# Solar rover car kit

## Who it is for
- Children from seven, who build a small space-racing car and see sunlight drive it.
- Our customer supplies science sets to a large toy chain, which reviews the range every year. The solar unit must therefore also serve the other models, present and future. This car sets the connector for all of them.

## What it must do
- Run straight ahead on sunlight alone, with no battery: at least 0.15 m/s in full sun on a smooth, level floor.
- Start and climb on a 5° ramp, and pass over a 1.5 mm ridge.
- Let the child aim the panel all round and tip it at least 15° from level. It stays where it is put.
- Let the solar unit come out by hand with less than 5 N, yet let the car be lifted by it. It can't be connected the wrong way round.
- Offer something besides the panel to aim or pose.

## Limits
- Built car: 170 × 65 × 90 mm (length, width, height) in every pose; 60 g at most.
- A hand leaning on the body, midway across and anywhere between the axles: 50 N.
- Being pushed along by hand at 1 m/s.
- Dry, sunny days, indoors and out. It needn't be rainproof.
- EN 71-1.

## What it must fit
- The range's solar panel: 42 × 34 × 2.9 mm, 1.5 V, 80 mA (0.12 W), with two solder pads on its back, 35 mm apart.

## Building it at home
- No tool but a small cross-head screwdriver; no glue and no soldering. Wiring is done before packing.

## Making it
- 100,000 a year.
- The maker is a toy moulder. Its moulds take at most two side slides each, and it has no paint shop.

The designer's answer:

## What 0.12 W has to move

At the 60 g limit the car weighs 0.59 N. I choose 16 mm wheels, so the axles lie 8 mm above the floor.

- **5° ramp:** 0.59 N × sin 5° × 8 mm = 0.41 mN m at the driven axle.
- **Rolling and bearing friction:** I allow 8.5% of the weight, or 0.40 mN m. This is an estimate, still to be tested.
- **Speed:** 0.15 m/s is 179 rpm at the wheels.

A coreless 6 × 12 mm motor suits the panel. It gives 0.03 mN m at 10,000 rpm and stalls at 0.07 mN m. The speed allows a reduction of at most 10,000 / 179 = 56. With four meshes at 82% each, 45% of the power arrives, so starting on the ramp needs at least 0.81 / (0.07 × 0.45) = 26. I take 48.7, near the top of that range, because friction is my least certain number.

The axle then gets 0.03 × 48.7 × 0.45 = 0.66 mN m running and 1.54 mN m stalled. It turns at 205 rpm, or 0.17 m/s.

## Forty-nine to one under an 8 mm axle

The ridge decides the gear train: whatever surrounds the gears must stay well above 1.5 mm.

| Choice | Alternative | Why it loses |
|---|---|---|
| Four spur meshes, 9:30 and three of 9:22 | Three meshes of 9:33, module 0.4 | Tip radius 6.9 + gap 0.3 + wall 0.9 = 8.1 mm: it touches the floor |
| | Single-start worm | It locks when the car is pushed by hand |
| Motor across the car | Motor lengthwise | Needs a crown or bevel mesh, which is sensitive to position |
| Separate, closed gearbox | Gears laid in the chassis | The child would have to seat the motor, three tiny gears and the axle |
| Round coaxial plug under the panel | Flat two-pin plug | Can be reversed, and its leads twist as the panel turns |
| Ball under the panel | Hinge with a through pin | The pin blocks the wires' way down the middle |

The first mesh is module 0.3, the others 0.4. No gear is over 9.5 mm across, and the housing's lowest wall is 5.9 mm below the axle. That leaves 2.1 mm of clearance, or 2.0 with bearing play.

All five shafts lie in the plane where case and lid part. Each gear drops into an open seat and the lid locks it in. The compound gears run on 1 mm steel pins; the output gear is moulded onto the rear axle.

The teeth see most when a child presses down and pushes. With 10 N over the rear wheels and a friction of 0.3, the axle gets about 0.3 × 10 × 8 = 24 mN m; I design for 25. If one output tooth took it all at its tip, 5.3 N × 0.94 mm on a root 1.8 × 0.55 mm gives about 54 MPa. Acetal stands about 65, but the sum leaves out the sharp root, repeated shoves and heat. Rounded roots or a wider gear must be worked out.

## A panel that turns without twisting its wires

Panel, tray, mast and plug form one module. The 3.5 × 1.35 mm barrel plug sits in the mast's foot, on the axis the mast turns about, so the leads turn with it. The foot, 7 mm across and 5 mm deep, is guided by the body. The socket is ordered with a withdrawal force of 1 to 3 N: above the car's 0.59 N, below the 5 N allowed.

On top, an 8.8 mm ball lets the tray tip about 20° each way. Two lugs keep the tray from turning on the ball, so it can't wind up the leads. With the sun 30° high, a level panel gets sin 30° = 50% of full light; tipped 20° it gets cos 40° = 77%.

The red and black panel leads are pressed over the foam pads, which take their pull. They then run in a slack loop through the tray's floor, the hollow ball and the mast. The motor's leads run through a channel in the gearbox lid to the socket. No wire shows from above.

## Where a leaning hand goes

In front, the shell bears on two chassis tabs that also hold the axle. At the tail it bears on a cross wall of the gearbox lid, above the axle's sleeves. The load thus largely bypasses the gearbox's mounting pegs.

The front axle is the worst place. If all 50 N lands there, each wheel takes 25 N, 7.5 mm outside its tab: 188 N mm / 0.785 mm³ = 239 MPa in 2 mm wire. Hard-drawn C10C yields at about 300, soft at about 180; the order must fix the temper, which the model doesn't yet. In 1.5 mm wire it would be 566 MPa, and the axle would stay bent. At the rear the lever is 5.7 mm and the stress 181 MPa.

## Something to pose

A 25.4 mm dish aerial on the nose turns on its post and tilts on a sprung claw. Both joints hold by friction and pull apart by hand. The spike in the dish has a rounded tip.

## Pieces for a moulder without a paint shop

At 100,000 a year every shaped plastic piece is moulded in its own colour. That asks for thin, even walls and draft.

| Pieces | Material | Process |
|---|---|---|
| Shell, two wings, chassis, four wheels | ABS | Injection moulded; shell and chassis need two slides each |
| Gearbox case and lid | ABS | Moulded, open at the shaft plane, no slides |
| Mast, tray, dish post, dish | ABS | Moulded; the tray has windows under its clips instead of slides |
| Pinion, three compound gears, output gear | Acetal | Moulded; gates sunk or placed where they can't rub |
| Two axles | C10C steel, nickel plated | Drawn wire, pointed in a header, knurled |
| Two panel pads | Foam tape | Die cut |

Bought: motor, panel, plug, socket, three 1 × 12 mm pins and five 2 × 6 mm tapping screws.

## From gearbox to finished car

Before packing, the motor is soldered to its socket, and the gearbox is filled from above and closed with three screws. Both rear wheels and one front wheel are pressed on their axles. The solar module is soldered and snapped together.

At home the child:

1. presses the gearbox on three chassis pegs, which fit only one way up, with both held in the hand, as its wheels reach 3 mm below the chassis;
2. pushes the front axle through its tabs by the wheel it carries, and presses on the other wheel;
3. plugs the wings into the shell;
4. sets the shell on the chassis and drives two screws from below;
5. plugs in the solar module, then the dish post and dish.

Those two screws open the car again, and the gearbox lifts out once the shell is off.

## Check against the brief

| Target | Verdict |
|---|---|
| 0.15 m/s | Met by calculation, 0.17; to be tested in sun. Straight running isn't shown: bearing play can skew the axles by 0.9° in all, a curve of about 6 m radius; closer bearings to be worked out |
| 5° ramp | 0.81 mN m needed, 1.54 available; tyre grip to be tested |
| 1.5 mm ridge | The body clears it, with 2.0 mm below. Missed from rest: with half the weight on the driven wheels, 0.30 N × 4.7 mm + 0.40 = 1.8 mN m is needed to lift them, and 0.30 N × 4.7 / 6.5 × 8 mm + 0.40 = 2.1 to push the front wheels up; 1.54 is available. With a run-up, to be tested |
| Aim all round, tip 15° | Met, about 20°; holding friction to be tested |
| Solar unit under 5 N, lifts the car | Met at the plug, 1 to 3 N as ordered; the ball's catch must hold more, to be tested |
| Can't be reversed | Met, coaxial plug |
| Something to pose | Met, dish |
| 170 × 65 × 90 mm | Met: 150 long, 58 wide with the panel turned diagonally, 78 high with it fully tipped |
| 60 g | Met by estimate, 45 to 50 g; to be weighed |
| 50 N | Axles met only in hard-drawn wire, about 240 MPa against 300; shell to be tested |
| Pushed at 1 m/s | Teeth not shown: 54 MPa with 10 N on the rear wheels, before notch, fatigue and heat; motor to be tested |
| Range's panel, 1.5 V, 0.12 W | Met |
| Serves the other models | Open: each needs this socket, 6.5 mm below the mast's seat, a 7.2 mm guide hole and a motor that suits the panel; to be checked on their drawings |
| Home building | Met for tools, two screws; no hand has to push on a bare axle end; wheel fit to be tested |
| Dry use | Met for dryness; the body has open windows. Sun on the sprung ABS to be tested, with a more heat-resistant grade if it gives |
| Two slides, no paint | Met |
| EN 71-1 | To be tested |

Still open, but for the dish:

- **Motor overspeed.** At 1 m/s the wheels turn the motor at about 58,000 rpm, four times its no-load speed. Brush life is open: the motor's maker must allow this speed, or a freewheel must go in.
- **Last mesh.** Small gears leave little overlap. With all play and moulding tolerance I estimate a contact ratio of only 1.01 there. It must be worked out with the moulder's own tolerances.
- **Wheel fit.** Pressing on the last wheel may take 20 to 40 N, which is firm for a seven-year-old. If so, the hub's ribs must shrink.
- **Hand on one fender.** 50 N there puts about 45 N on the near front wheel: 45 × 7.5 / 0.785 = 430 MPa, which bends even the hard-drawn axle. The brief's hand is midway across; the buyer must say whether this one counts.
- **Sprung plastic joints.** Claw, jaws and post may slacken with time; their creep must be worked out.
- **Dish.** At its usual 19° it meets a fender when turned 110°. It must be raised to turn all round.

## Three wheels from the factory, and a ridge met from rest

If all four wheels were left to the child, the other hand would bear on a bare 2 mm axle end, which can break the skin. So the factory presses on both rear wheels and one front wheel, and for the last wheel that hand bears on the wheel opposite. The cost is a gearbox 51 mm wide in the pack, where the bare axle would take 44. The chassis walls end 0.6 mm ahead of the rear wheels' path, so that these pass as the gearbox comes down.

The ridge is a question to the buyer, to be settled before release: is it enough that the car passes it rolling? From rest it would need 2.1 / (0.07 × 0.45) = 67 to one, where the speed allows 56, and tyres with a friction of about 0.7. The model that follows has neither; if the buyer wants it, motor, gears and tyres must be worked out anew.

design.py (build123d, millimetres) builds the pieces and their assembly, and ends with product, the parts list, where each made piece names the folder of its shop programs. Its other words: bodies: what moves as one, the first standing still; joins: how the copies of a body hold; joints: a tree, each at 0 in the pose drawn; after: joints that move first; holds_by: the pair that keeps a setting, or hand, or load; flexible: thin and springy; stops: copies that meet at the end of a range; couples: gears, screws, belts and cables; rolls: how it runs on the floor; cables: drawn only; order: each copy with the way it comes from, and how far; show: about six seconds of the product at work; along: threaded on before the wire is fixed; carries: the load of its use; yearly: how many are made in a year; spec: the ratings, loads, sizes and flows of such a product; turn: leaves its place by turning; drives: what moves each axis. Part 1 of 2:

FILE: design.py
import math
from bisect import bisect
from itertools import accumulate

from build123d import *

# The nose points to -x, the front axle lies at x = 0, and the car's left side is -y.
WHEELBASE = 93
AXLE_Z = 8
TRACK = 51  # over the rims
WALL = 1.3
DRAFT = 1.5
PEG_D, PEG_L = 2.6, 3.2  # push-fit pegs
LAND = 2.9  # the longest face that goes without draft
TIGHT = 0.2  # what crush ribs and sprung jaws are closer than what they grip: twice a moulding's tolerance
RIB_R, RIB_L, RIB_PLAY = 0.25, 2.4, 0.06  # a crush rib, and the play of the faces between the ribs
KNURL_TIGHT, KNURL_PLAY = 0.14, 0.1  # ribs and faces in a wheel's bore, against the plain axle; its knurl rises to 2.15
LEAD_IN = 0.3

# Shell. Rows of the lofts: x, half width, top, fullness.
SKIRT_Z, TAIL_Z = 3, 16.4
HULL = [(-23, 5.6, 11.7, 3.2), (-17, 7.9, 14.6, 3), (-11, 10.1, 17.5, 2.8), (-3, 12.5, 20.5, 2.8), (5, 14.4, 22.6, 2.8), (14, 16.5, 24.2, 2.8),
        (23, 19.6, 25.2, 2.7), (32, 22.8, 25.4, 3), (41, 24.7, 25.4, 3.8), (50, 25.4, 25.6, 3.7), (60, 25.1, 26.2, 3.4), (70, 24.4, 25.5, 3.4), (80, 23.5, 23.1, 3.7)]
TAIL = [(70, 21.3, 22.4, 3), (83, 20.8, 22.5, 3.3), (96, 20.2, 22.5, 3.8)]
COVER = [(51, 11.2, 33.1, 11), (60, 11.1, 32.9, 11), (70, 10.6, 31.3, 10), (80, 9.7, 28.6, 9), (90, 8.2, 25, 7), (100, 6.2, 20.4, 4)]
COVER_X = 52.4  # front of the engine cover
STEP_X = 76.5  # where the side pods end
SKIRT_END_X, STEP_Z = 66.5, 12.4
SEAM_X, SEAM_LEAN = 91, 28  # the tail's face, at its foot
FLANK_Z = (2, 28)
FLANK = [(-22.4, 0, -20.8, 0), (-20.8, 4.1, -19.5, 3), (-16, 6.6, -15.5, 5), (-6, 9.4, -6, 7.6), (5, 11.6, 5, 9.2), (15, 13.6, 18, 10.8),
         (21.5, 15.6, 28.5, 13.6), (25, 18.6, 36, 18), (26.4, 23, 39, 23), (27, 30, 40, 30)]  # the nose's flank: x and y at each of these heights
VALLEY = [(-40, 7), (-19, 7), (-3, 11.9), (4, 11.9), (13, 9.6), (45, 9.6)]  # x, z of splitter, fender valleys and sills
SPLITTER = [(-27.2, 0), (-26.3, 3.3), (-23.8, 6.6), (-20.3, 9.1), (-15, 11)]  # x, y
LEDGE_Z, LEDGE_W = 5.3, 0.7  # the step that runs round the splitter
APRON = [(-15, 15.3), (-6, 17.4), (4, 17.4), (14, 14.9)]  # x, y of the web between nose and fins
FIN = [(-25, 12.9, 7.4), (-21.5, 14.2, 10.3), (-17, 15.8, 13.2), (-11.5, 17.3, 16.1), (-6, 18.4, 18.1),
       (-0.5, 18.9, 18.5), (5, 18.6, 16.6), (10.5, 17.4, 12.8), (16, 15.6, 8.8)]  # the fenders' side plates: x, outer y, top
FIN_T, FIN_SPLAY, FIN_TIP_R = 2.3, 20, 1.6
CREASE_R, COVER_BLEND, INTAKE_BLEND = 0.8, 1.4, 0.5
WINDOW = [(16, 9.8), (19.4, 13), (23.5, 16), (28, 17.5), (33, 16.5), (37, 15)]  # x, z of the side windows' arch
MOUTH, MOUTH_Z = [(-23.2, 0), (-21.6, 3.7), (-18, 6.9), (-12.8, 9)], 10.6  # the opening between splitter and nose
GROOVE = [(-10, 18), (-3, 19.9), (5, 21.8), (14, 23.4), (23, 24.3), (29.5, 24.5)]  # x, z of the floor of the groove along the nose
GROOVE_W = (1, 2.4)
INTAKE_X, INTAKE_Y, INTAKE_Z = (41, 50), (13, 17.3), (25.4, 21.6)
HELMET_X, HELMET_R, HELMET_TOP = 48, 6.8, 33.3
COCKPIT_R, COCKPIT_Z = 8.2, 24.6
VISOR_Z, VISOR_END_X, VISOR_DEPTH = (25.9, 29.6), (45.1, 47), 0.7
BROW_X, BROW_R = 46.7, 5.7
AXLE_SLOT, PROP_X = 5, 83
FRONT_POST, POST_D, POST_Z = (14, 0), 5.4, 14  # the shell is pegged on this one
SCREW_POSTS, SCREW_POST_D = [(54.6, -13.2), (54.6, 13.2)], 6.5  # and screwed to these from below
PILOT_D, PILOT_L = 3.8, 0.8  # the noses that centre its bosses in them
TONGUE_Y, TONGUE_Z, TONGUE_W, TONGUE_H, TONGUE_L = 13.5, 19.1, 8, 2.9, 5.6  # carries a wing pod

# Wing pods
POD_Y, POD_TOP, POD_L = (8, 20.15), 22.3, 8.4
POD_END_L, POD_END_Y, POD_END_Z = 8.4, (8.4, 11.6), (17.6, 20.9)
STRUT_Z, STRUT_T = (20, 26), 1.7
STRUTS = [((96, 102.8, 16.4), (101.8, 106, 17.6)), ((96.5, 107, 10.1), (101.4, 108, 10.6))]  # front, back and y, at foot and head
BLADE, BLADE_R = [(97.6, 11), (101.6, 27.4), (112.6, 26.8), (112.6, 8.2), (104.6, 7.2)], 2.6
BLADE_Z = 26
BLADE_T = [(6, 1.2, 2), (19, 1.2, 2), (28, 0.9, 1.2)]  # y, and the thickness there at the edges and in the middle

# Wheels and axles
WHEEL_D, WHEEL_W, TREAD_W = 16, 6, 4.6
TREADS, TREAD_GAP, TREAD_DEPTH = 20, 1.2, 0.5
RIM_R, RIM_W = 4.5, 0.75
SPOKES, SPOKE_W, SPOKE_DEPTH = 3, 1.4, 3.2
SPOKE_T = 2.6
CAP_D, CAP_DEPTH = 3.7, 2.4
HUB_D, HUB_Y, REAR_HUB_Y = 4.5, 15.2, 17.5
END_PLAY = 0.4
AXLE_L, AXLE_D = 44, 2
FRONT_BEARING_D, REAR_BEARING_D, TAB_R = 2.3, 2.2, 2.8

# Chassis
FLOOR_T, TUB_T = 1.2, 1.5
FLOOR = [(-14.2, 6.5), (-12.6, 7), (-10, 14), (-3, 15.6), (4, 15.6), (12, 13.8), (22, 17.2), (32, 20.8),
         (44, 23), (60, 23.2), (64.5, 22.9), (66.5, 19.4), (69, 19.4)]
TUB = [(6, 8.4), (12, 8.6), (20, 10.8), (31, 11.2), (46, 19.2), (85, 19.2)]  # x, y of the side walls
TUB_TOP = [(0, 9.7), (31, 9.7), (46, 16.3), (90, 16.3)]  # x, z
TUB_END = [(67, SKIRT_Z), (79.6, 5.4), (84.4, 11.4)]  # x, z; the rear wheels pass behind it as the gearbox comes down
BULKHEAD_X, BULKHEAD_Z = (27, 33), 14.6
PROW = [(-22.7, 1.3, 8.2, 1.8), (-20.3, 4.4, 8.5, 1.8), (-17.9, 6.4, 9, 2), (-15.5, 7.6, 9.7, 2.7), (-13.1, 8.3, 10.3, 3.6)]  # it fills the shell's mouth
KEEL_W, KEEL_H = 1.5, (0.5, 0.7, 0.6, 0.3)  # the ridge along the prow, and its height at the prow's rows
BAY_X, BAY_Y = 61, 14.6  # the opening for the gearbox

# Gear train, 49 to 1, all of it. No wheel is over 9.5 across, so that the gearbox clears the ground by 2.1.
# The contact ratio is 1.3, and stays over 1 when the bearings' play and the moulds' tolerance have opened a mesh.
PRESSURE_ANGLE, SHIFT, ADDENDA = 20, 0.3, (1.25, 0.75)  # of pinion and wheel, in modules
MESHES = [(0.3, 9, 30), (0.4, 9, 22), (0.4, 9, 22), (0.4, 9, 22)]  # module, pinion, wheel
CENTRES = [module * (pinion + wheel) / 2 for module, pinion, wheel in MESHES]
RATIO = math.prod(wheel / pinion for _, pinion, wheel in MESHES)
MOTOR_X, *GEAR_X = (WHEELBASE - sum(CENTRES[k:]) for k in range(len(MESHES)))
GEAR_Y, OUTPUT_Y = (-4, -2, 0), 2.1  # the wheels' left faces
GEAR_W, GEAR_END_Y, FIRST_END_Y = 1.3, 4.6, -0.3
COLLAR_D, SLEEVE_D = 3.8, 2.6
OUTPUT_W, OUTPUT_HUB_D, OUTPUT_HUB_Y = 1.8, 4.2, 1.9
GATE_D, GATE_INSET, OUTPUT_GATE_R = 0.5, 0.35, 2.9  # pin gates: inside the edge of a collar or sleeve, and on the output gear's web
DIMPLE_D, DIMPLE_DEPTH, DIMPLE_DRAFT = 1, 0.5, 15
PINION_L, PINION_HUB_D, PINION_HUB_L, PINION_BORE, PINION_DEPTH = 3.8, 3.5, 0.8, 0.75, 3
PIN_D, PIN_L, PIN_BORE = 1, 12, 1.1  # parallel pin ISO 2338
MOTOR_D, MOTOR_L, MOTOR_Y = 6, 12, 0.8  # coreless motor 6 x 12
MOTOR_SHAFT, MOTOR_E, MOTOR_NOSE, MOTOR_LEADS = 0.8, 4, 2.2, 2.4
PINION_Y = MOTOR_Y - MOTOR_E + PINION_DEPTH

CASE_WALL, TUNNEL_WALL, TUNNEL_R, PINION_ROOM = 1, 0.9, 5, 2.6
SLEEVE_Y = 16.8  # the ends of the rear axle's bearings
FLANGE = [(57, 4.6), (63, 11.4), (91.4, 11.4)]  # x, y
MOUNTS, MOUNT_D = [(54, 0), (77.2, -15), (77.2, 15)], 4.8  # the lid's blind bosses, which sit on pegs of the chassis
RAIL_Y, RAIL_H, RIB_T = 14.6, 4.2, 1.1
SCREWS, SCREW_D, SCREW_L, SCREW_SEAT = [(66, -9), (87.2, -9), (87.2, 9)], 2, 6, 2  # cross-head tapping screws 2 x 6
LID_PEGS, LID_PEG_D, LID_PEG_L, LID_PLAY = [(77.5, -8.8), (77.5, 8.8)], 2, 2.2, 0.1  # they only locate the lid
LEAD_D, LEAD_WAY = 0.6, 2

# DC plug and socket 3.5 x 1.35, centre plus, all of it
BARREL_D, BARREL_L, BARREL_BORE, GRIP_D, GRIP_L = 3.5, 9.5, 1.35, 4.8, 3
SOCKET_D, SOCKET_L, SOCKET_MOUTH, SOCKET_DEPTH, SOCKET_PIN, SOCKET_Z = 5.4, 10, 3.7, 8.5, 1.3, 25.7
SOCKET_TAIL_T, SOCKET_TAIL_L, SOCKET_FLOAT = 2.6, 2, 0.15
LEAF_T, LEAF_W, LEAF_PRESS, LEAF_Y = 0.3, 2, 0.25, 2  # spring temper; it grips the plug so that the car can be lifted by its mast
TAG_T, TAG_W, TAG_L, TAG_PITCH = 0.2, 1.2, 1.5, 1.6

# Mast, tray and panel
MAST_X, MAST_Z, MAST_D = 60, 32.2, 9.8
SHOULDER_Z, NECK_Z, NECK_D = 42.5, 47.5, 6.2
FOOT_D, FOOT_L, FOOT_PLAY, MAST_BORE = 7, 5, 0.2, (4.4, 3)
BOSS_Z = MAST_Z - FOOT_L - 0.3  # the underside of the shell's boss for the mast
BALL_Z, BALL_D, BALL_CATCH = 54.4, 8.8, 0.45
LUG_D, LUG_X, LUG_SLOT = 2, 5.3, 2.4  # two lugs on the ball keep the tray from turning on it
TRAY_ROLL, TRAY_PITCH = 6, -3
TRAY_L, TRAY_W, TRAY_H, TRAY_Z, TRAY_WALL = 45, 37, 4.7, 6.4, 1.2  # TRAY_Z: its underside above the ball's centre
BLOCK_W, BLOCK_Z = (10.6, 12.6), -2
BLOCK_SLIT, SEAT_Z = 1, 4.9
CLIP_W, CLIP_H, CLIP_BARB = (11, 7.6), 1.7, 0.5
SLIT_Y, SLIT_W, SLIT_DEPTH = 7.2, (0.7, 2), 3
WIRE_GAP, WINDOW_L, WINDOW_W = 4.8, 28, 1.4
PANEL_L, PANEL_W, BOARD_T, EPOXY_T = 42, 34, 1.7, 1.2
CELL_L, CELL_W, FINGERS = 37, 30, 17
SOLDER_X, SOLDER_D = 17.5, 3
PAD_L, PAD_W, PAD_T, PAD_X = 24, 8, 1.5, 10.5
PANEL_Z = TRAY_Z + TRAY_WALL + PAD_T

# Dish
POST_X, POST_FOOT, DISH_POST_D = -15.4, 11.6, 5.6
POST_SLIT = (1, 7)
POST_LAND, POST_TIGHT = (1.2, 1.5), 0.15  # width and height of the foot's two lands, and how far they spring together
KNUCKLE_Z, KNUCKLE_D, KNUCKLE_W = 24.3, 7, 7.4
BAR_D, CLAW_W, CLAW_T, CLAW_NECK = 4.4, 3.2, 0.9, 2
NIB_R, NIB_ANGLE = 0.6, 22  # the nibs on the claw's tips lie so far past the bar's middle
DISH_TILT = 19
DISH_D, DISH_Z, DISH_DEPTH, DISH_WALL = 25.4, 17.6, 7, 1.1
STEM_D, SPIKE_D, SPIKE_Z = 4.4, (3.1, 2), 20.2

UP = (Align.CENTER, Align.CENTER, Align.MIN)
DOWN = (Align.CENTER, Align.CENTER, Align.MAX)


def slope(degrees):
    return math.tan(math.radians(degrees))


def seam_x(z):
    return SEAM_X + (z - TAIL_Z) * slope(SEAM_LEAN)


def arch(x, y, half, foot, top, n):
    """A section across X with a flat foot: n = 2 is an ellipse, 6 nearly square. Its sides lean in by the draft."""
    high = top - foot
    lean = min(slope(DRAFT) * high, half / 3)
    turns = [k * math.pi / 400 for k in range(401)]
    rise = [math.sin(t) ** (2 / n) if 0 < k < 400 else 0 for k, t in enumerate(turns)]
    fine = [Vector(x, y + (half - lean * r) * math.copysign(abs(math.cos(t)) ** (2 / n), math.cos(t)), foot + high * r) for t, r in zip(turns, rise)]
    run = [0, *accumulate((b - a).length for a, b in zip(fine, fine[1:]))]
    spots = [(bisect(run, s := run[-1] * k / 20) - 1, s) for k in range(1, 20)]
    points = [fine[0], *(fine[i] + (fine[i + 1] - fine[i]) * ((s - run[i]) / (run[i + 1] - run[i])) for i, s in spots), fine[-1]]
    ways = [Vector(0, -lean, way * high).normalized() * (run[-1] / 20) for way in (1, -1)]
    return Wire([Edge.make_spline(points, ways, parameters=list(range(21)), scale=False), Edge.make_line(fine[-1], fine[0])])


def body(rows, foot, inset=0):
    """A smooth solid along X through rows (x, half width, top, fullness). With an inset it is the room inside, open below."""
    sections = []
    for k, (x, half, top, n) in enumerate(rows):
        a, b = rows[max(k - 1, 0)], rows[min(k + 1, len(rows) - 1)]
        side, roof = (inset * math.hypot(1, (b[i] - a[i]) / (b[0] - a[0])) for i in (1, 2))
        sections.append(arch(x, 0, half - side, foot - 0.3 * bool(inset), top - roof, n))
    return Solid.make_loft(sections)


def across(points, curve=None, half=40):
    """A side profile (x, z) drawn right across the car; curve is a smooth run that closes it."""
    with BuildPart() as prism:
        with BuildSketch(Plane.XZ):
            with BuildLine():
                Polyline(points, close=not curve)
                if curve:
                    Spline(curve)
            make_face()
        extrude(amount=half, both=True)
    return prism.part


def inward(points, by):
    """A half outline (x, y), from the front backward, moved toward its inside."""
    moved = []
    for k, (x, y) in enumerate(points):
        a, b = points[k - 1] if k else (points[1][0], -points[1][1]), points[min(k + 1, len(points) - 1)]
        way = Vector(b[0] - a[0], b[1] - a[1]).normalized()
        moved.append((x + by * way.Y, y - by * way.X))
    return moved


def plan(z, curve, corners=()):
    """A level outline, the same on both sides: a smooth curve from the front backward, then straight through the corners."""
    line = [Vector(x, y, z) for x, y in [*((x, -y) for x, y in curve[:0:-1]), *curve]]
    rest = [line[-1], *(Vector(x, y, z) for x, y in corners), *(Vector(x, -y, z) for x, y in corners[::-1]), line[0]]
    steps = [0, *accumulate((b - a).length for a, b in zip(line, line[1:]))]
    return Wire([Edge.make_spline(line, parameters=steps), *(Edge.make_line(a, b) for a, b in zip(rest, rest[1:]))])


def both_sides(points):
    return [*((x, -y) for x, y in points), *points[::-1]]


def turned(profile):
    """A solid of revolution about Z from corners (r, z)."""
    with BuildPart() as solid:
        with BuildSketch(Plane.XZ):
            with BuildLine():
                Polyline(profile, close=True)
            make_face()
        revolve(axis=Axis.Z)
    return solid.part


def peg(d, length):
    """A peg on z = 0, with a lead-in at its tip."""
    return turned([(0, 0), (d / 2, 0), (d / 2, length - LEAD_IN), (d / 2 - LEAD_IN, length), (0, length)])


def socket(d, depth, lead_in=LEAD_IN):
    """The hole for a peg or a shaft, from z = 0 upward, with a lead-in at its mouth."""
    return turned([(0, 0), (d / 2 + lead_in, 0), (d / 2, lead_in), (d / 2, depth), (0, depth)])


def crush_rib(length=RIB_L):
    """It ends on z = 0, and its nose points down"""
    return turned([(0, -length), (RIB_R, 0.5 - length), (RIB_R, 0), (0, 0)])


def ribbed_hole(d, depth, tight=TIGHT, play=RIB_PLAY):
    """A six-sided hole, from z = 0 upward, with three crush ribs at its far end that grip a peg or shaft of d"""
    with BuildPart() as hole:
        for z in (0, depth):
            with BuildSketch(Plane.XY.offset(z)):
                RegularPolygon((d + play) / 2 + (depth - z) * slope(0.6), 6, major_radius=False)
        loft(ruled=True)
        Cone(d / 2 + 1.3 * LEAD_IN, d / 2 - 0.7 * LEAD_IN, 2 * LEAD_IN, align=UP)
        with Locations((0, 0, depth)), PolarLocations((d - tight) / 2 + RIB_R, 3, 30):
            add(crush_rib(), mode=Mode.SUBTRACT)
    return hole.part


def under_valley(lower=0):
    return across([*((x, z - lower) for x, z in VALLEY), (VALLEY[-1][0], 0), (VALLEY[0][0], 0)])


def scoop(flank=0, floor=0):
    """What is carved away beside the nose, down to the splitter, the fender valleys and the sills."""
    outlines = [plan(z, inward([row[i:i + 2] for row in FLANK], flank), [(-35, 31)]) for z, i in zip(FLANK_Z, (0, 2))]
    with BuildPart() as carved:
        add(Solid.make_loft(outlines, ruled=True))
        add(under_valley(floor), mode=Mode.SUBTRACT)
    return carved.part


def apron(inset=0):
    """The splitter and the web that ties the fins to the nose, or the room under them."""
    outlines, ledge = [], [] if inset else [(LEDGE_Z, 0.1), (LEDGE_Z + 0.3, 0.1 + LEDGE_W)]
    for z, lip in ((SKIRT_Z - bool(inset), 0), *ledge, (13, 2)):
        side = 0.03 * max(z - SKIRT_Z, 0)
        curve, front = inward(SPLITTER, inset + lip), APRON[0][0] + inset + side
        corners = [(max(x, front), y - side - inset / 5) for x, y in APRON[:-1]] + [(APRON[-1][0] - side - inset / 5, APRON[-1][1] - side - inset / 5)]
        outlines.append(plan(z, [*curve[:-1], (front, curve[-1][1])], corners))
    return Solid.make_loft(outlines, ruled=True)


def fin(side):
    """A fender's side plate, with its tip rounded."""
    tip, y = FIN[0][0] + 0.6, side * (FIN[0][1] - FIN_T / 2 + 0.65)
    with BuildPart() as plate:
        add(Solid.make_loft([arch(x, side * (out - FIN_T / 2), FIN_T / 2, SKIRT_Z, top, 6) for x, out, top in FIN]))
        for z, r in ((SKIRT_Z - 1, FIN_T / 2 + 0.15), (SKIRT_Z + 9, FIN_T / 2 - 0.1)):
            with BuildSketch(Plane.XY.offset(z)):
                with Locations(Location((tip + FIN_T / 2, y), side * FIN_SPLAY)):
                    Rectangle(4, 6, align=(Align.MAX, Align.CENTER))
                    Circle(r, mode=Mode.SUBTRACT)
        loft(ruled=True, mode=Mode.SUBTRACT)
        with BuildSketch(Plane.XZ):
            with Locations((tip + FIN_TIP_R - 0.3, SKIRT_Z + FIN_TIP_R - 0.05)):
                Rectangle(3, 3, align=Align.MAX)
                Circle(FIN_TIP_R, mode=Mode.SUBTRACT)
        extrude(amount=TRACK / 2, both=True, mode=Mode.SUBTRACT)
    return plate.part


def helmet(inset=0):
    r, top = HELMET_R - inset, HELMET_TOP - inset
    with BuildPart() as dome:
        with BuildSketch(Plane.XZ.shift_origin((HELMET_X, 0, 0))):
            with BuildLine():
                Polyline((0, top), (0, 22), (r + 0.2, 22))
                Spline((r + 0.2, 22), (r - 0.1, 28), (r * 0.66, top - 1.2), (0, top), tangents=[(-0.04, 1), (-1, 0)])
            make_face()
        revolve(axis=Axis((HELMET_X, 0, 0), (0, 0, 1)))
    return dome.part


def cockpit(grow=0):
    """The shallow well in front of the engine cover in which the driver sits."""
    with BuildPart() as well:
        with Locations((HELMET_X, 0, COCKPIT_Z - grow)):
            Cone(COCKPIT_R + grow, COCKPIT_R + grow + 1, 4, align=UP)
        split(bisect_by=Plane.YZ.offset(COVER_X + 1 + grow), keep=Keep.BOTTOM)
    return well.part


def brow():
    """The helmet's peak, which runs out at the sides."""
    z = VISOR_Z[1] - 0.2
    return Pos(BROW_X, 0) * turned([(0, z), (BROW_R, z), (BROW_R - 0.1, z + 0.8), (BROW_R - 1.9, z + 2), (0, z + 2)])


def visor():
    with BuildPart() as recess:
        add(across([*zip(VISOR_END_X, VISOR_Z), *((HELMET_X - COCKPIT_R, z) for z in VISOR_Z[::-1])], half=COCKPIT_R))
        add(helmet(VISOR_DEPTH), mode=Mode.SUBTRACT)
    return recess.part


def groove(grow=0):
    (front, _), (back, _) = GROOVE[0], GROOVE[-1]
    with BuildPart() as cut:
        with BuildSketch(Plane.XY.offset(15)):
            for x, w in zip((front + 1, back - GROOVE_W[1] / 2), GROOVE_W):
                with Locations((x, 0)):
                    Circle(w / 2 + grow)
            with BuildLine():
                Polyline(both_sides([(front + 1, GROOVE_W[0] / 2 + grow), (back - GROOVE_W[1] / 2, GROOVE_W[1] / 2 + grow)]), close=True)
            make_face()
        extrude(amount=13)
        floor = [(front - 3, GROOVE[0][1] - 0.8), *GROOVE, (back + 3, GROOVE[-1][1])]
        floor = [(x, z - grow) for x, z in floor]
        add(across([floor[0], (floor[0][0], 30), (floor[-1][0], 30), floor[-1]], curve=floor), mode=Mode.INTERSECT)
    return cut.part


def intakes(grow=0):
    """The two ramps that sink into the side pods."""
    with BuildPart() as ramps:
        for side in (-1, 1):
            with BuildSketch(Plane.XY.offset(18)):
                with Locations((sum(INTAKE_X) / 2, side * sum(INTAKE_Y) / 2)):
                    RectangleRounded(INTAKE_X[1] - INTAKE_X[0] + 2 * grow - 0.6, INTAKE_Y[1] - INTAKE_Y[0] + 2 * grow - 0.6, 0.4 + grow)
            extrude(amount=10, taper=-3 if not grow else -1)
        fall = (INTAKE_Z[1] - INTAKE_Z[0]) / (INTAKE_X[1] - INTAKE_X[0])
        ramp = [(x, INTAKE_Z[0] + fall * (x - INTAKE_X[0]) - grow) for x in (INTAKE_X[0] - 3, INTAKE_X[1] + 3)]
        add(across([*ramp, (ramp[1][0], 30), (ramp[0][0], 30)]), mode=Mode.INTERSECT)
    return ramps.part


def tail(inset=0):
    face = [(SEAM_X - inset + 0.3, 10), (SEAM_X - inset - 0.1, 30)] if inset else [(seam_x(z), z) for z in (10, 30)]
    return body(TAIL, TAIL_Z, inset).cut(across([*face, (110, 30), (110, 10)]))


def cover(inset=0):
    front, back = COVER_X + inset, COVER[-1][0] - 0.5 - inset
    with BuildPart() as hump:
        add(body(COVER, TAIL_Z, inset))
        add(across([(front - 0.8, 14), (front + 0.6, 36), (back - 1, 36), (back, 14)]), mode=Mode.INTERSECT)
        if not inset:
            fillet([e for e in hump.edges().filter_by(GeomType.BSPLINE) if e.center().Z > TAIL_Z + 1], CREASE_R)
    return hump.part


def cove(edge):
    """The blend along a foot of the engine cover, which runs out at both ends."""
    sections = []
    for along, r in ((0.02, -0.1), (0.2, COVER_BLEND), (0.5, COVER_BLEND), (0.8, COVER_BLEND), (0.98, -0.1)):
        at = edge @ along
        top, middle, toe, heel = (at + Vector(0, math.copysign(1, at.Y) * y, z) for y, z in ((-0.3, r + 0.2), (0.3 * r - 0.1, 0.3 * r - 0.1), (r + 0.2, -0.5), (-0.6, -0.8)))
        sections.append(Wire([Edge.make_three_point_arc(top, middle, toe), Edge.make_line(toe, heel), Edge.make_line(heel, top)]))
    return Solid.make_loft(sections)


def window():
    return across([WINDOW[0], (WINDOW[0][0], 0), (WINDOW[-1][0], 0), WINDOW[-1]], curve=WINDOW)


def shell_outside():
    with BuildPart() as skin:
        add(body(HULL, SKIRT_Z))
        add(scoop(), mode=Mode.SUBTRACT)
        fillet(skin.edges(Select.LAST).sort_by(SortBy.LENGTH)[-1], CREASE_R)
        add(apron() & under_valley())
        add(across([(SKIRT_END_X, 0), (SKIRT_END_X, SKIRT_Z), (STEP_X, STEP_Z), (STEP_X - 0.5, 30), (90, 30), (90, 0)]), mode=Mode.SUBTRACT)
        add([fin(-1), fin(1)])
        add(intakes(), mode=Mode.SUBTRACT)
        fillet(skin.edges(Select.LAST).filter_by(GeomType.BSPLINE).filter_by_position(Axis.X, *INTAKE_X), INTAKE_BLEND)
        add(tail())
        add(cockpit(), mode=Mode.SUBTRACT)
        add(cover())
        add([cove(edge) for edge in skin.edges(Select.LAST).filter_by_position(Axis.X, MAST_X, STEP_X - 5).group_by(Axis.Z, tol_digits=1)[-1]])
        add([helmet(), brow()])
        add([groove(), visor()], mode=Mode.SUBTRACT)
    return skin.part


def shell_room(wall=WALL, windows=True):
    """The hollow under the shell, which follows all that is sunk into its outside."""
    with BuildPart() as room:
        add(body(HULL, SKIRT_Z, wall))
        add(scoop(wall, wall) - window() if windows else scoop(wall, wall), mode=Mode.SUBTRACT)
        add(apron(wall) & under_valley(wall))
        add(across([(STEP_X - wall, TAIL_Z - 0.1), (STEP_X - wall - 0.5, 30), (90, 30), (90, TAIL_Z - 0.1)]), mode=Mode.SUBTRACT)
        add(tail(wall))
        add([groove(wall), intakes(wall), cockpit(wall)], mode=Mode.SUBTRACT)
        add(cover(wall))
        add(helmet(wall + VISOR_DEPTH).split(Plane.YZ.offset(COVER_X - 0.3 + (WALL - wall) / 2), keep=Keep.BOTTOM))
    return room.part


def flat_plug(rows):
    """A flat plug along X, through rows (x, y, width, height) at the tongue's height."""
    with BuildPart() as plug:
        for x, y, w, h in rows:
            with BuildSketch(Plane.YZ.offset(x)):
                with Locations((y, TONGUE_Z)):
                    RectangleRounded(w, h, h / 5)
        loft(ruled=True)
    return plug.part


def tongue(side):
    """It has six crush ribs round its root"""
    root, w, h = seam_x(TONGUE_Z), (TONGUE_W + TIGHT) / 2 - RIB_R, (TONGUE_H + TIGHT) / 2 - RIB_R
    stations = ((root - 1.5, -RIB_PLAY), (root + LAND - 0.8, -RIB_PLAY), (root + TONGUE_L, -2 * LEAD_IN))
    with BuildPart() as plug:
        add(flat_plug([(x, side * TONGUE_Y, TONGUE_W + more, TONGUE_H + more) for x, more in stations]))
        with Locations([(root - 1.2, side * TONGUE_Y + y, TONGUE_Z + z) for y, z in ((-w, 0), (w, 0), (-w / 2, -h), (w / 2, -h), (-w / 2, h), (w / 2, h))]):
            add(crush_rib(LAND + 0.6), rotation=(0, -90, 0))
    return plug.part


def tail_ribs():
    """They back the ends of the chassis's walls"""
    back = TUB[-1][1] - TUB_T + 0.2
    with BuildPart() as ribs:
        for side in (-1, 1):
            for z, t, inner, outer in ((TAIL_Z - 3, 1, 2.8, 0.6), (TAIL_Z - 2, 1.04, 3, 0), (TAIL_Z + 7, 1.3, 4.6, -0.12)):
                with BuildSketch(Plane.XY.offset(z)):
                    with Locations((PROP_X, side * (back - (inner + outer) / 2))):
                        Rectangle(t, inner - outer)
            loft(ruled=True)
    return ribs.part


def shell_bosses():
    """What hangs inside the shell: posts, ribs, and the sockets of mast and dish"""
    with BuildPart() as bosses:
        with Locations([(x, y, POST_Z) for x, y in (FRONT_POST, *SCREW_POSTS)]):
            Cone(POST_D / 2, POST_D / 2 + 0.25, 14, align=UP)
        with Locations([(x, y, POST_Z) for x, y in SCREW_POSTS]):
            add(peg(PILOT_D, PILOT_L), rotation=(180, 0, 0))
        with Locations((MAST_X, 0, BOSS_Z)):
            add(turned([(0, 0), (FOOT_D / 2 + 1.4, 0), (FOOT_D / 2 + 1.5, 3.3), (MAST_D / 2 + 1.7, 4.2), (MAST_D / 2 + 1.8, 8.3), (0, 8.3)]))
        with Locations((POST_X, 0, MOUTH_Z)):
            Cone(DISH_POST_D / 2 + 1.2, DISH_POST_D / 2 + 1.4, 8, align=UP)
        add(tail_ribs())
    return bosses.part


def mouth():
    return Solid.make_loft([plan(z, inward(MOUTH, grow)) for z, grow in ((SKIRT_Z - 1, 0), (MOUTH_Z, -0.1))], ruled=True)


def axle_slot(grow=0):
    """The shell comes down over the front wheels' hubs"""
    r = AXLE_SLOT / 2 + grow
    with BuildPart() as slot:
        with BuildSketch(Plane.XZ):
            with Locations((0, AXLE_Z)):
                Circle(r)
                Polygon((-r, 0), (-r - 0.3, -6), (r + 0.3, -6), (r, 0), align=None)
        extrude(amount=FIN[5][1] + 0.3, both=True)
    return slot.part


def post_socket():
    """The dish post turns in it, and is pulled out of it to change the model"""
    r = (DISH_POST_D + RIB_PLAY) / 2
    return turned([(0, 0), (r, 0), (r, LAND), (r + 0.25, 8), (0, 8)])


def mast_socket():
    """The mast turns in it, and is pulled out of it with the panel to change the model"""
    r, top = (FOOT_D + FOOT_PLAY) / 2, MAST_Z - BOSS_Z
    return turned([(0, 0), (r, 0), (r, LAND), (r + 0.04, top - LEAD_IN), (r + LEAD_IN, top), (MAST_D / 2 + 0.2, top), (MAST_D / 2 + 0.2, top + 3), (0, top + 3)])


def make_shell():
    with BuildPart() as shell:
        add(shell_outside())
        add(shell_room() - shell_bosses(), mode=Mode.SUBTRACT)
        add([mouth(), axle_slot()], mode=Mode.SUBTRACT)
        with Locations((*FRONT_POST, POST_Z)):
            add(ribbed_hole(PEG_D, PEG_L), mode=Mode.SUBTRACT)
            Cone(PEG_D / 2 - 0.15, PEG_D / 2 - 0.3, 8, align=UP, mode=Mode.SUBTRACT)
        with Locations([(x, y, POST_Z - PILOT_L) for x, y in SCREW_POSTS]):
            add(socket(0.8 * SCREW_D, SCREW_L + 2.5), mode=Mode.SUBTRACT)
        with Locations((MAST_X, 0, BOSS_Z)):
            add(mast_socket(), mode=Mode.SUBTRACT)
        with Locations((POST_X, 0, POST_FOOT)):
            add(post_socket(), mode=Mode.SUBTRACT)
        add([tongue(side) for side in (-1, 1)])
        add(tail_ribs().split(Plane.XY.offset(TAIL_Z + 0.5), keep=Keep.BOTTOM))
    return shell.part


def pod_socket(side, grow=0):
    """The socket for the shell's tongue, which runs on and hollows the pod"""
    root = seam_x(TONGUE_Z)
    rows = [(x, TONGUE_Y, TONGUE_W + more, TONGUE_H + more) for x, more in ((root - 1.5, 0), (root + LAND - 0.8, 0), (root + POD_L, -0.25))]
    rows.append((root + POD_L + 5 + grow, TONGUE_Y - 2, TONGUE_W / 2, TONGUE_H - 1))
    return flat_plug([(x, side * y, w + 2 * grow, h + 2 * grow) for x, y, w, h in rows])


def pod_plane(along):
    """A plane that leans like the tail's face, so far behind it; its x is the car's y."""
    return Plane(origin=(SEAM_X + along, 0, TAIL_Z), x_dir=(0, 1, 0), z_dir=(1, 0, -slope(SEAM_LEAN)))


def make_right_wing():
    stretch = math.hypot(1, slope(SEAM_LEAN))
    sections = [(0, POD_Y, (TAIL_Z, POD_TOP), 0, 4.6), (POD_L, POD_Y, (TAIL_Z, POD_TOP), 0.15, 4.6), (POD_L + POD_END_L, POD_END_Y, POD_END_Z, 0, 1.4)]
    with BuildPart() as wing:
        for along, (y0, y1), (z0, z1), grow, shoulder in sections:
            with BuildSketch(pod_plane(along)) as section:
                with Locations(((y0 + y1) / 2, ((z0 + z1) / 2 - TAIL_Z) * stretch)):
                    Rectangle(y1 - y0 + 2 * grow, (z1 - z0 + 2 * grow) * stretch)
                inner, outer = section.vertices().group_by(Axis.X)
                fillet(outer.sort_by(Axis.Y)[1], shoulder)
                fillet([v for v in section.vertices() if any((Vector(v) - Vector(c)).length < 0.01 for c in (*inner, outer.sort_by(Axis.Y)[0]))], 1)
        loft(ruled=True)
        for strut in STRUTS:
            for z, (front, back, y) in zip(STRUT_Z, strut):
                with BuildSketch(Plane.XY.offset(z)):
                    half = [(front, STRUT_T / 2 - 0.25), (seam_x(z) + POD_L, STRUT_T / 2), (back, STRUT_T / 2 - 0.15)]
                    Polygon([(x, y + side) for x, side in both_sides(half)], align=None)
            loft(ruled=True)
        with BuildPart() as blade:
            for y, edge, middle in BLADE_T:
                with BuildSketch(Plane.XZ.offset(-y)):
                    half = [(BLADE[0][0] - 1, edge / 2), (seam_x(BLADE_Z) + POD_L, middle / 2), (BLADE[2][0] + 1, edge / 2)]
                    Polygon([(x, BLADE_Z + side) for x, side in both_sides(half)], align=None)
            loft(ruled=True)
            with BuildSketch(Plane.XY.offset(BLADE_Z)) as outline:
                Polygon(BLADE[::-1], align=None)
                fillet(outline.vertices(), BLADE_R)
            extrude(amount=2, both=True, mode=Mode.INTERSECT)
        add(pod_socket(1), mode=Mode.SUBTRACT)
    return wing.part


def make_left_wing():
    with BuildPart() as wing:
        add(make_right_wing())
        mirror(about=Plane.XZ, mode=Mode.REPLACE)
    return wing.part


def chassis_hollows(grow=0):
    """The rooms inside the prow and the posts, open below"""
    with BuildPart() as hollows:
        add(body(PROW[1:], SKIRT_Z, FLOOR_T - grow))
        front, back = PROW[1][0] + 0.3 - grow / 2, PROW[-1][0] - FLOOR_T - 0.2 + grow
        add(across([(front, 2), (front + 0.4, 12), (back - 0.4, 12), (back, 2)]), mode=Mode.INTERSECT)
        for places, d, top in (([FRONT_POST], POST_D, POST_Z - 1.5), (SCREW_POSTS, SCREW_POST_D + 0.3, POST_Z - PILOT_L - FLOOR_T), (MOUNTS, MOUNT_D + 0.4, AXLE_Z - 1.4)):
            with Locations([(x, y, SKIRT_Z - 1) for x, y in places]):
                Cone(d / 2 - 1.2 + (top - SKIRT_Z + 1) * slope(1) + grow, d / 2 - 1.2 + grow, top - SKIRT_Z + 1 + grow, align=UP)
    return hollows.part


def make_chassis():
    deck = SKIRT_Z + FLOOR_T
    with BuildPart() as chassis:
        for side in (-1, 1):
            for z, thin in ((SKIRT_Z, 0), (TAIL_Z + 1, 0.25)):
                line = [(TUB[0][0] + thin, TUB[0][1]), *TUB[1:]]
                outer, inner = ([(x, side * (y - inset)) for x, y in line] for inset in (thin, TUB_T - thin))
                with BuildSketch(Plane.XY.offset(z)):
                    Polygon([*outer, *inner[::-1]][::-side], align=None)
            loft(ruled=True)
        add(across([*TUB_TOP, (TUB_TOP[-1][0], 0), (TUB_TOP[0][0], 0)]), mode=Mode.INTERSECT)
        with BuildSketch(Plane.XY.offset(SKIRT_Z)):
            Polygon(both_sides(FLOOR), align=None)
            with Locations((BAY_X, 0)):
                RectangleRounded(40, 2 * BAY_Y, 2, align=(Align.MIN, Align.CENTER), mode=Mode.SUBTRACT)
        extrude(amount=FLOOR_T)
        # Seats for the gearbox: a post in front, a ledge on each wall, and a rib under the socket
        with BuildSketch(Plane.XY.offset(SKIRT_Z)):
            with Locations(MOUNTS):
                Circle(MOUNT_D / 2 + 0.3)
            with Locations([(x, math.copysign((abs(y) + TUB[-1][1] - TUB_T / 2) / 2, y)) for x, y in MOUNTS[1:]]):
                Rectangle(MOUNT_D + 0.6, TUB[-1][1] - TUB_T / 2 - MOUNTS[2][1])
        extrude(amount=AXLE_Z - SKIRT_Z, taper=1)
        with Locations([(x, y, AXLE_Z) for x, y in MOUNTS]):
            add(peg(PEG_D, PEG_L - 0.2))
        with Locations((MAST_X, 0, deck)):
            Box(RIB_T, 2 * FLANGE[0][1], AXLE_Z - CASE_WALL - deck, align=UP)
        add(across([(TUB_END[0][0], 0), *TUB_END, (TUB_END[-1][0] - 0.2, 20), (100, 20), (100, 0)]), mode=Mode.SUBTRACT)
        # Bulkhead behind the windows, with a sloping gusset on each side
        with BuildSketch(Plane.XY.offset(SKIRT_Z)):
            with Locations((BULKHEAD_X[1], 0)):
                Rectangle(1.4, 2 * TUB[3][1])
        extrude(amount=BULKHEAD_Z - SKIRT_Z, taper=1)
        for side in (-1, 1):
            for z, front, t in ((SKIRT_Z, BULKHEAD_X[0] - 3, 1.4), (BULKHEAD_Z - 0.5, BULKHEAD_X[1] - 1.2, 1)):
                with BuildSketch(Plane.XY.offset(z)):
                    with Locations((front, side * (TUB[3][1] - 3.6))):
                        Rectangle(BULKHEAD_X[1] - front, t, align=(Align.MIN, Align.CENTER))
            loft(ruled=True)
        with BuildPart():
            add(body(PROW, SKIRT_Z))
            add(body([(x, KEEL_W / 2, top + high, 2) for (x, _, top, _), high in zip(PROW, (*KEEL_H, -0.3))], PROW[0][2] - 2))
            add(across([(PROW[0][0] + 0.1, 2), (PROW[0][0] + 0.4, 12), (PROW[-1][0] - 0.4, 12), (PROW[-1][0] - 0.1, 2)]), mode=Mode.INTERSECT)
        # Holed tabs for the front axle; the shell's fender valleys bear on their tops
        for side in (-1, 1):
            with BuildPart():
                with BuildSketch(Plane.XY.offset(SKIRT_Z)):
                    with Locations((0, side * (HUB_Y - END_PLAY / 2 - 0.9))):
                        Rectangle(8, 2)
                extrude(amount=VALLEY[2][1] - WALL - SKIRT_Z, taper=1.2)
                with BuildSketch(Plane.XZ):
                    with Locations((0, AXLE_Z)):
                        Circle(TAB_R)
                        Polygon((-TAB_R, 0), (-TAB_R - 0.5, SKIRT_Z - AXLE_Z), (TAB_R + 0.5, SKIRT_Z - AXLE_Z), (TAB_R, 0), align=None)
                extrude(amount=HUB_Y + 1, both=True, mode=Mode.INTERSECT)
        with Locations((0, 0, AXLE_Z)):
            Cylinder(FRONT_BEARING_D / 2, TRACK, rotation=(90, 0, 0), mode=Mode.SUBTRACT)
        # Posts for the shell
        with Locations((*FRONT_POST, deck)):
            Cone(POST_D / 2 + 0.2, POST_D / 2, POST_Z - deck, align=UP)
        with Locations((*FRONT_POST, POST_Z)):
            add(peg(PEG_D, PEG_L))
        with Locations([(x, y, deck) for x, y in SCREW_POSTS]):
            Cone(SCREW_POST_D / 2 + 0.15, SCREW_POST_D / 2, POST_Z - deck, align=UP)
        with Locations([(x, y, POST_Z) for x, y in SCREW_POSTS]):
            add(socket(PILOT_D + LID_PLAY, PILOT_L), rotation=(180, 0, 0), mode=Mode.SUBTRACT)
            Cylinder(SCREW_D / 2 + 0.15, 3, align=DOWN, mode=Mode.SUBTRACT)
        add(chassis_hollows(), mode=Mode.SUBTRACT)
    return chassis.part


def wheel(hub_y):
    """The rim's face lies on z = 0, and the hub runs inward along +z."""
    r, edge = WHEEL_D / 2, (WHEEL_W - TREAD_W) / 2
    hub_end, bore_floor = TRACK / 2 - hub_y, (TRACK - AXLE_L) / 2
    with BuildPart() as part:
        ring = [(RIM_R, 0), (RIM_R + RIM_W, 0), (RIM_R + RIM_W + 0.1, 0.55), (RIM_R + RIM_W + 0.35, 0.55), (RIM_R + RIM_W + 0.5, 0.15)]
        tyre = [(r - 0.9, 0.3), (r - 0.1, edge + 0.2), (r, WHEEL_W / 2), (r - 0.1, WHEEL_W - edge), (r - 0.7, WHEEL_W)]
        hollow = [(r - 1.45, WHEEL_W), (r - 1.5, 2.4), (RIM_R + 1.05, 2.4), (RIM_R + 1, WHEEL_W), (RIM_R, WHEEL_W)]
        ledge = [(RIM_R - 0.05, SPOKE_DEPTH + SPOKE_T), (RIM_R - 0.5, SPOKE_DEPTH + SPOKE_T), (RIM_R - 0.5, SPOKE_DEPTH), (RIM_R - 0.1, SPOKE_DEPTH)]
        add(turned([*ring, *tyre, *hollow, *ledge]))
        with BuildSketch():
            with PolarLocations(r, TREADS, 180 / TREADS):
                Trapezoid(TREAD_GAP + 0.5, 2 * TREAD_DEPTH, 70, rotation=90)
        extrude(amount=WHEEL_W, mode=Mode.SUBTRACT)
        with BuildSketch(Plane.XY.offset(SPOKE_DEPTH)):
            with PolarLocations(RIM_R / 2, SPOKES):
                Rectangle(RIM_R - 0.4, SPOKE_W)
        extrude(amount=SPOKE_T)
        add(turned([(0, CAP_DEPTH), (CAP_D / 2 - 0.3, CAP_DEPTH), (CAP_D / 2, CAP_DEPTH + 0.3), (HUB_D / 2, SPOKE_DEPTH + SPOKE_T), (HUB_D / 2 - 0.05, hub_end), (0, hub_end)]))
        with Locations((0, 0, hub_end)):
            add(ribbed_hole(AXLE_D, hub_end - bore_floor, KNURL_TIGHT, KNURL_PLAY), rotation=(180, 0, 0), mode=Mode.SUBTRACT)
    return part.part


def make_front_wheel():
    return wheel(HUB_Y)


def make_rear_wheel():
    return wheel(REAR_HUB_Y)


def axle():
    with BuildPart() as wire:
        Cylinder(AXLE_D / 2, AXLE_L)
        chamfer(wire.edges().filter_by(GeomType.CIRCLE), LEAD_IN)
    return wire.part


def make_front_axle():
    """It is knurled where the wheels sit, and drawn plain"""
    return axle()


def make_rear_axle():
    """It is knurled where the wheels and the output gear sit, with round journals between, and drawn plain"""
    return axle()


def teeth(mesh, pinion):
    """The outline of a mesh's involute pinion, with a tooth on the x axis, or of its wheel, with a gap there."""
    module, count = MESHES[mesh][0], MESHES[mesh][1 if pinion else 2]
    shift, addendum = (SHIFT, ADDENDA[0]) if pinion else (-SHIFT, ADDENDA[1])
    alpha, pitch = math.radians(PRESSURE_ANGLE), module * count / 2
    base, root, tip = pitch * math.cos(alpha), pitch - module * (1.3 - shift), pitch + module * addendum
    involute = lambda r: math.tan(a := math.acos(min(base / r, 1))) - a
    half = lambda r: (math.pi / 2 + 2 * shift * math.tan(alpha) - 0.06) / count + involute(pitch) - involute(r)
    start = max(base, root)
    radii = [start + (tip - start) * f for f in (0, 0.4, 1)]
    at = lambda r, angle: (r * math.cos(angle), r * math.sin(angle))
    with BuildSketch() as outline:
        with BuildLine():
            for k in range(count):
                mid, step = (k + 0.5 * (not pinion)) * 2 * math.pi / count, 2 * math.pi / count
                for side in (-1, 1):
                    ThreePointArc([at(r, mid + side * half(r)) for r in radii])
                    if start > root:
                        Line(at(root, mid + side * half(start)), at(start, mid + side * half(start)))
                Line(at(tip, mid - half(tip)), at(tip, mid + half(tip)))
                Line(at(root, mid + half(start)), at(root, mid + step - half(start)))
        make_face()
    return outline.sketch


def make_pinion():
    """Its collar, at z = 0, faces the motor. It is pressed on until the shaft meets the floor of its bore."""
    with BuildPart() as pinion:
        extrude(teeth(0, pinion=True), amount=PINION_L, dir=(0, 0, 1))
        Cylinder(PINION_HUB_D / 2, PINION_HUB_L, align=UP)
        with BuildSketch():
            RegularPolygon(PINION_BORE / 2, 6, major_radius=False)  # its flats give, so that the hub isn't stretched
        extrude(amount=PINION_DEPTH, mode=Mode.SUBTRACT)
        Cone(PINION_BORE / 2 + 0.2, PINION_BORE / 2 - 0.1, 0.3, align=UP, mode=Mode.SUBTRACT)
    return pinion.part


def gate_dimple(r, z=0):
    """It sinks a gate's vestige into the face at z, so that this doesn't rub on the gearbox's wall"""
    return Solid.make_cone(DIMPLE_D / 2 + DIMPLE_DEPTH * slope(DIMPLE_DRAFT), DIMPLE_D / 2, DIMPLE_DEPTH, Plane((r, 0, z)))


def compound_gear(k, end_y, sleeve_d):
    """The wheel of mesh k stands on z = 0. The next pinion runs on to the right wall, and a sleeve back past the other wheels to the left one."""
    sleeve = GEAR_END_Y + GEAR_Y[k]
    with BuildPart() as gear:
        extrude(teeth(k, pinion=False), amount=GEAR_W, dir=(0, 0, 1))
        extrude(teeth(k + 1, pinion=True), amount=end_y - GEAR_Y[k], dir=(0, 0, 1))
        with Locations((0, 0, -sleeve)):
            Cone(sleeve_d / 2 - sleeve * slope(0.5), sleeve_d / 2, sleeve, align=UP)
            add(socket(PIN_BORE, PIN_L, 0.1), mode=Mode.SUBTRACT)
        add(gate_dimple(sleeve_d / 2 - GATE_INSET, -sleeve), mode=Mode.SUBTRACT)
    return gear.part


def make_first_gear():
    return compound_gear(0, FIRST_END_Y, COLLAR_D)


def make_second_gear():
    return compound_gear(1, GEAR_END_Y, SLEEVE_D)


def make_third_gear():
    return compound_gear(2, GEAR_END_Y, SLEEVE_D)


def make_output_gear():
    """It is moulded on the rear axle's middle knurl, so the mould sets its place. Its hub, between two walls of the gearbox, sets the axle's end play."""
    with BuildPart() as gear:
        extrude(teeth(3, pinion=False), amount=OUTPUT_W, dir=(0, 0, 1))
        with Locations((0, 0, OUTPUT_HUB_Y - OUTPUT_Y)):
            Cylinder(OUTPUT_HUB_D / 2, GEAR_END_Y - OUTPUT_HUB_Y, align=UP)
        Hole(AXLE_D / 2)
        add(gate_dimple(OUTPUT_GATE_R), mode=Mode.SUBTRACT)
    return gear.part


def make_gear_pin():
    with BuildPart() as pin:
        Cylinder(PIN_D / 2, PIN_L, align=UP)
        chamfer(pin.edges().filter_by(GeomType.CIRCLE), 0.1)
    return pin.part


def make_motor_can():
    with BuildPart() as can:
        Cylinder(MOTOR_D / 2, MOTOR_L, align=DOWN)
        fillet(can.edges().group_by(Axis.Z)[-1], 0.4)
        Cylinder(MOTOR_NOSE / 2, 0.5, align=UP)
        with Locations((0, 0, -MOTOR_L)):
            Cylinder(MOTOR_D / 2 - 0.5, 0.4, align=UP, mode=Mode.SUBTRACT)  # the brush cap lies inside the rim
        with Locations((0, 0, 0.5)):
            Hole(MOTOR_SHAFT / 2 + 0.03, MOTOR_L - 1.5)
    return can.part


def make_motor_shaft():
    with BuildPart() as shaft:
        with Locations((0, 0, MOTOR_E)):
            Cylinder(MOTOR_SHAFT / 2, MOTOR_E + MOTOR_L - 3, align=DOWN)
        chamfer(shaft.edges().group_by(Axis.Z)[-1], 0.1)
    return shaft.part


def barrel(x, d, y0, y1):
    """A cylinder across the car, in the gearbox's parting plane."""
    return Solid.make_cylinder(d / 2, y1 - y0, Plane((x, y0, 0), z_dir=(0, 1, 0)))

def tunnel(roof=0, grow=0):
    """The room for the gears, or the walls round it. Its left part begins at the motor's pinion and its right part at the second gear's, each with a ramp."""
    big, small, side = TUNNEL_R + roof, PINION_ROOM + roof, GEAR_END_Y + END_PLAY / 2 + grow
    with BuildPart() as room:
        for front, full, left, right in ((MOTOR_X, GEAR_X[0], -side, FIRST_END_Y + END_PLAY / 2 + grow), (GEAR_X[1], GEAR_X[2], 1 - side, side)):
            ramp = math.asin((big - small) / (full - front))
            foot, head = ((x - r * math.sin(ramp), r * math.cos(ramp)) for x, r in ((front, small), (full, big)))
            with BuildPart():
                with BuildSketch(Plane.XZ):
                    with BuildLine():
                        RadiusArc((front - small, 0), foot, small)
                        Line(foot, head)
                        RadiusArc(head, (full, big), big)
                        Line((full, big), (WHEELBASE, big))
                        RadiusArc((WHEELBASE, big), (WHEELBASE + big, 0), big)
                        Line((WHEELBASE + big, 0), (front - small, 0))
                    make_face()
                extrude(amount=10, both=True)
                with BuildSketch():
                    with Locations((GEAR_X[1], (left + right) / 2)):
                        Rectangle(50, right - left)
                extrude(amount=8, taper=1, mode=Mode.INTERSECT)
        # Behind the axle the left wall steps in, and takes the output gear's thrust
        with BuildSketch():
            with Locations((WHEELBASE + grow, OUTPUT_HUB_Y - END_PLAY / 2 - grow)):
                Rectangle(10, 10, align=(Align.MIN, Align.MAX))
        extrude(amount=8, taper=-1, mode=Mode.SUBTRACT)
    return room.part


def gearbox_rooms():
    """The rooms and seats in case and lid, on one side of their parting plane z = 0"""
    back = MOTOR_Y + MOTOR_L
    with BuildPart() as rooms:
        add(tunnel())
        add(barrel(MOTOR_X, MOTOR_D, MOTOR_Y, back + 0.2))  # the motor's cradle, with a crush rib, and openings that clear its pinion and its leads
        with Locations((MOTOR_X, MOTOR_Y + MOTOR_L / 2, (MOTOR_D - TIGHT) / 2 + RIB_R)):
            Cylinder(RIB_R, 1.5, rotation=(90, 0, 0), mode=Mode.SUBTRACT)
        add(barrel(MOTOR_X, MOTOR_D - 1.6, FIRST_END_Y, back + 1.5))
        add(barrel(WHEELBASE, REAR_BEARING_D, -REAR_HUB_Y, REAR_HUB_Y))
        add([barrel(x, PIN_D, -PIN_L / 2 - 0.1, PIN_L / 2 + 0.1) for x in GEAR_X])
        split(bisect_by=Plane.XY)
    return rooms.part


def gearbox_half():
    """The outside that case and lid have in common"""
    with BuildPart() as half:
        with BuildSketch() as flange:
            Polygon(both_sides(FLANGE), align=None)
            fillet(flange.vertices().filter_by_position(Axis.X, 0, MOTOR_X), 2)
        extrude(amount=CASE_WALL)
        add(tunnel(TUNNEL_WALL, CASE_WALL))
        add(barrel(MOTOR_X, MOTOR_D + 2 * CASE_WALL, FIRST_END_Y, MOTOR_Y + MOTOR_L + 0.2 + CASE_WALL))
        add(barrel(WHEELBASE, REAR_BEARING_D + 2 * CASE_WALL, -SLEEVE_Y, SLEEVE_Y))
        add([barrel(x, PIN_D + 2 * CASE_WALL, -PIN_L / 2 - CASE_WALL, PIN_L / 2 + CASE_WALL) for x in GEAR_X])
        split(bisect_by=Plane.XY)
    return half.part


def make_gearbox_case():
    with BuildPart() as case:
        add(gearbox_half())
        with Locations(SCREWS):
            Cone(SCREW_D + 0.3, SCREW_D + 0.2, SCREW_L - SCREW_SEAT + 0.8, align=UP)
        with Locations(LID_PEGS):
            Cylinder(LID_PEG_D / 2 + 1.1, LID_PEG_L + 0.2, align=UP)
        add(gearbox_rooms(), mode=Mode.SUBTRACT)
        with Locations(SCREWS):
            add(socket(0.8 * SCREW_D, SCREW_L), mode=Mode.SUBTRACT)
        with Locations(LID_PEGS):
            add(socket(LID_PEG_D + LID_PLAY, LID_PEG_L + 1), mode=Mode.SUBTRACT)
        mirror(about=Plane.XY, mode=Mode.REPLACE)
        # A fork carries the socket and keeps it from turning
        with BuildSketch():
            with Locations((MAST_X, 0)), GridLocations(SOCKET_TAIL_T + 2 * SOCKET_FLOAT + RIB_T - 0.1, 0, 2, 1):
                Rectangle(RIB_T + 0.05, 2.4)
        extrude(amount=SOCKET_Z - SOCKET_L - AXLE_Z, taper=0.6)
    return case.part


def tower(grow=0):
    """The room for the socket under the mast, or with grow the wall round it"""
    r, high = SOCKET_D / 2 + SOCKET_FLOAT + grow, SOCKET_Z + 0.1 - AXLE_Z + grow
    return Solid.make_cone(r + high * slope(0.6), r, high, Plane((MAST_X, 0, 0)))


def make_gearbox_lid():
    """It is the drive's frame: it sits on the chassis at three bosses, and the shell's tail rests on the wall over the axle's bearings."""
    wall_x, top = SEAM_X - RIB_T / 2, TAIL_Z - AXLE_Z
    with BuildPart() as lid:
        add(gearbox_half())
        with BuildSketch():
            with Locations((MOUNTS[1][0], 0)):
                Rectangle(FLANGE[-1][0] - MOUNTS[1][0], 2 * SLEEVE_Y, align=(Align.MIN, Align.CENTER))
        extrude(amount=CASE_WALL)
        with BuildSketch():
            with Locations((wall_x, 0)):
                Rectangle(RIB_T + 0.2, 2 * SLEEVE_Y - 0.4)
        extrude(amount=top, taper=0.7)
        # Rails run from the rear bosses through that wall and over the bearings
        with BuildPart():
            with BuildSketch():
                with Locations((MOUNTS[1][0], -RAIL_Y), (MOUNTS[1][0], RAIL_Y)):
                    Rectangle(WHEELBASE - MOUNTS[1][0] + 3, RIB_T + 0.1, align=(Align.MIN, Align.CENTER))
            extrude(amount=top, taper=0.7)
            front = MOUNTS[1][0] + 1
            add(across([(front, 0), (front, RAIL_H - 0.4), (wall_x, RAIL_H + 1), (wall_x, top - 1), (WHEELBASE + 1.3, 1.2), (WHEELBASE + 1.3, 0)]), mode=Mode.INTERSECT)
        # A rib ties the rear bosses to the tunnel, and an arm the front boss to the tower
        with BuildSketch():
            with Locations((MOUNTS[1][0], 0)):
                Rectangle(RIB_T + 0.1, 2 * MOUNTS[2][1])
        extrude(amount=RAIL_H - 0.2, taper=0.7)
        with BuildSketch():
            with Locations(MOUNTS[0]):
                Rectangle(MAST_X - MOUNTS[0][0], MOUNT_D - 1.6, align=(Align.MIN, Align.CENTER))
        extrude(amount=RAIL_H - 1.3)
        with Locations(MOUNTS):
            Cone(MOUNT_D / 2 + 0.05, MOUNT_D / 2, RAIL_H, align=UP)
        add([tower(CASE_WALL), barrel(MAST_X, LEAD_WAY + 2 * CASE_WALL, 0, FLANGE[-1][1] - 2)])
        with Locations(SCREWS):
            Cylinder(SCREW_D + 0.3, SCREW_SEAT, align=UP)
        split(bisect_by=Plane.XY)
        add([gearbox_rooms(), tower(), barrel(MAST_X, LEAD_WAY, 0, FLANGE[-1][1])], mode=Mode.SUBTRACT)
        with Locations((MAST_X, 0, SOCKET_Z + 0.1 + CASE_WALL - AXLE_Z)):
            add(socket(SOCKET_MOUTH + 2 * SOCKET_FLOAT, CASE_WALL, 0.5), rotation=(180, 0, 0), mode=Mode.SUBTRACT)
        with Locations(MOUNTS):
            add(ribbed_hole(PEG_D, PEG_L), mode=Mode.SUBTRACT)
        with Locations(SCREWS):
            Cylinder(SCREW_D / 2 + 0.15, SCREW_SEAT, align=UP, mode=Mode.SUBTRACT)
        with Locations(LID_PEGS):
            add(peg(LID_PEG_D, LID_PEG_L), rotation=(180, 0, 0))
    return lid.part


def make_socket_contacts():
    """The centre pin, and the leaf that presses on the plug's barrel; each ends in a solder tag."""
    tags, tip = -SOCKET_L - SOCKET_TAIL_L - TAG_L, BARREL_D / 2 - LEAF_PRESS
    spine = [(TAG_PITCH, tags), (TAG_PITCH, -SOCKET_L - 1), (LEAF_Y, -SOCKET_DEPTH - 0.5), (LEAF_Y, -SOCKET_DEPTH + 1), (tip, -3), (tip + 0.4, -1.8)]
    with BuildPart() as contacts:
        with Locations((0, 0, -1)):
            Cylinder(SOCKET_PIN / 2, SOCKET_L + SOCKET_TAIL_L - 1, align=DOWN)
        fillet(contacts.edges().group_by(Axis.Z)[-1], 0.4)
        with Locations((0, 0, tags)):
            Box(TAG_W, TAG_T, TAG_L, align=UP)
        with BuildSketch(Plane.YZ):
            Polygon([*((y + LEAF_T, z) for y, z in spine), *spine[::-1]], align=None)
        extrude(amount=LEAF_W / 2, both=True)
    return contacts.part


def make_socket():
    """Its mouth lies on z = 0."""
    with BuildPart() as housing:
        Cylinder(SOCKET_D / 2, SOCKET_L + SOCKET_TAIL_L, align=DOWN)
        with Locations((0, 0, -SOCKET_L)), GridLocations(SOCKET_TAIL_T + SOCKET_D, 0, 2, 1):
            Box(SOCKET_D, SOCKET_D, SOCKET_TAIL_L, align=DOWN, mode=Mode.SUBTRACT)
        add(socket(SOCKET_MOUTH, SOCKET_DEPTH), rotation=(180, 0, 0), mode=Mode.SUBTRACT)
        with Locations((0, SOCKET_D / 2, -1.2)):
            Box(LEAF_W + 0.4, SOCKET_D / 2, SOCKET_DEPTH - 1.2, align=DOWN, mode=Mode.SUBTRACT)
        add(make_socket_contacts(), mode=Mode.SUBTRACT)
    return housing.part
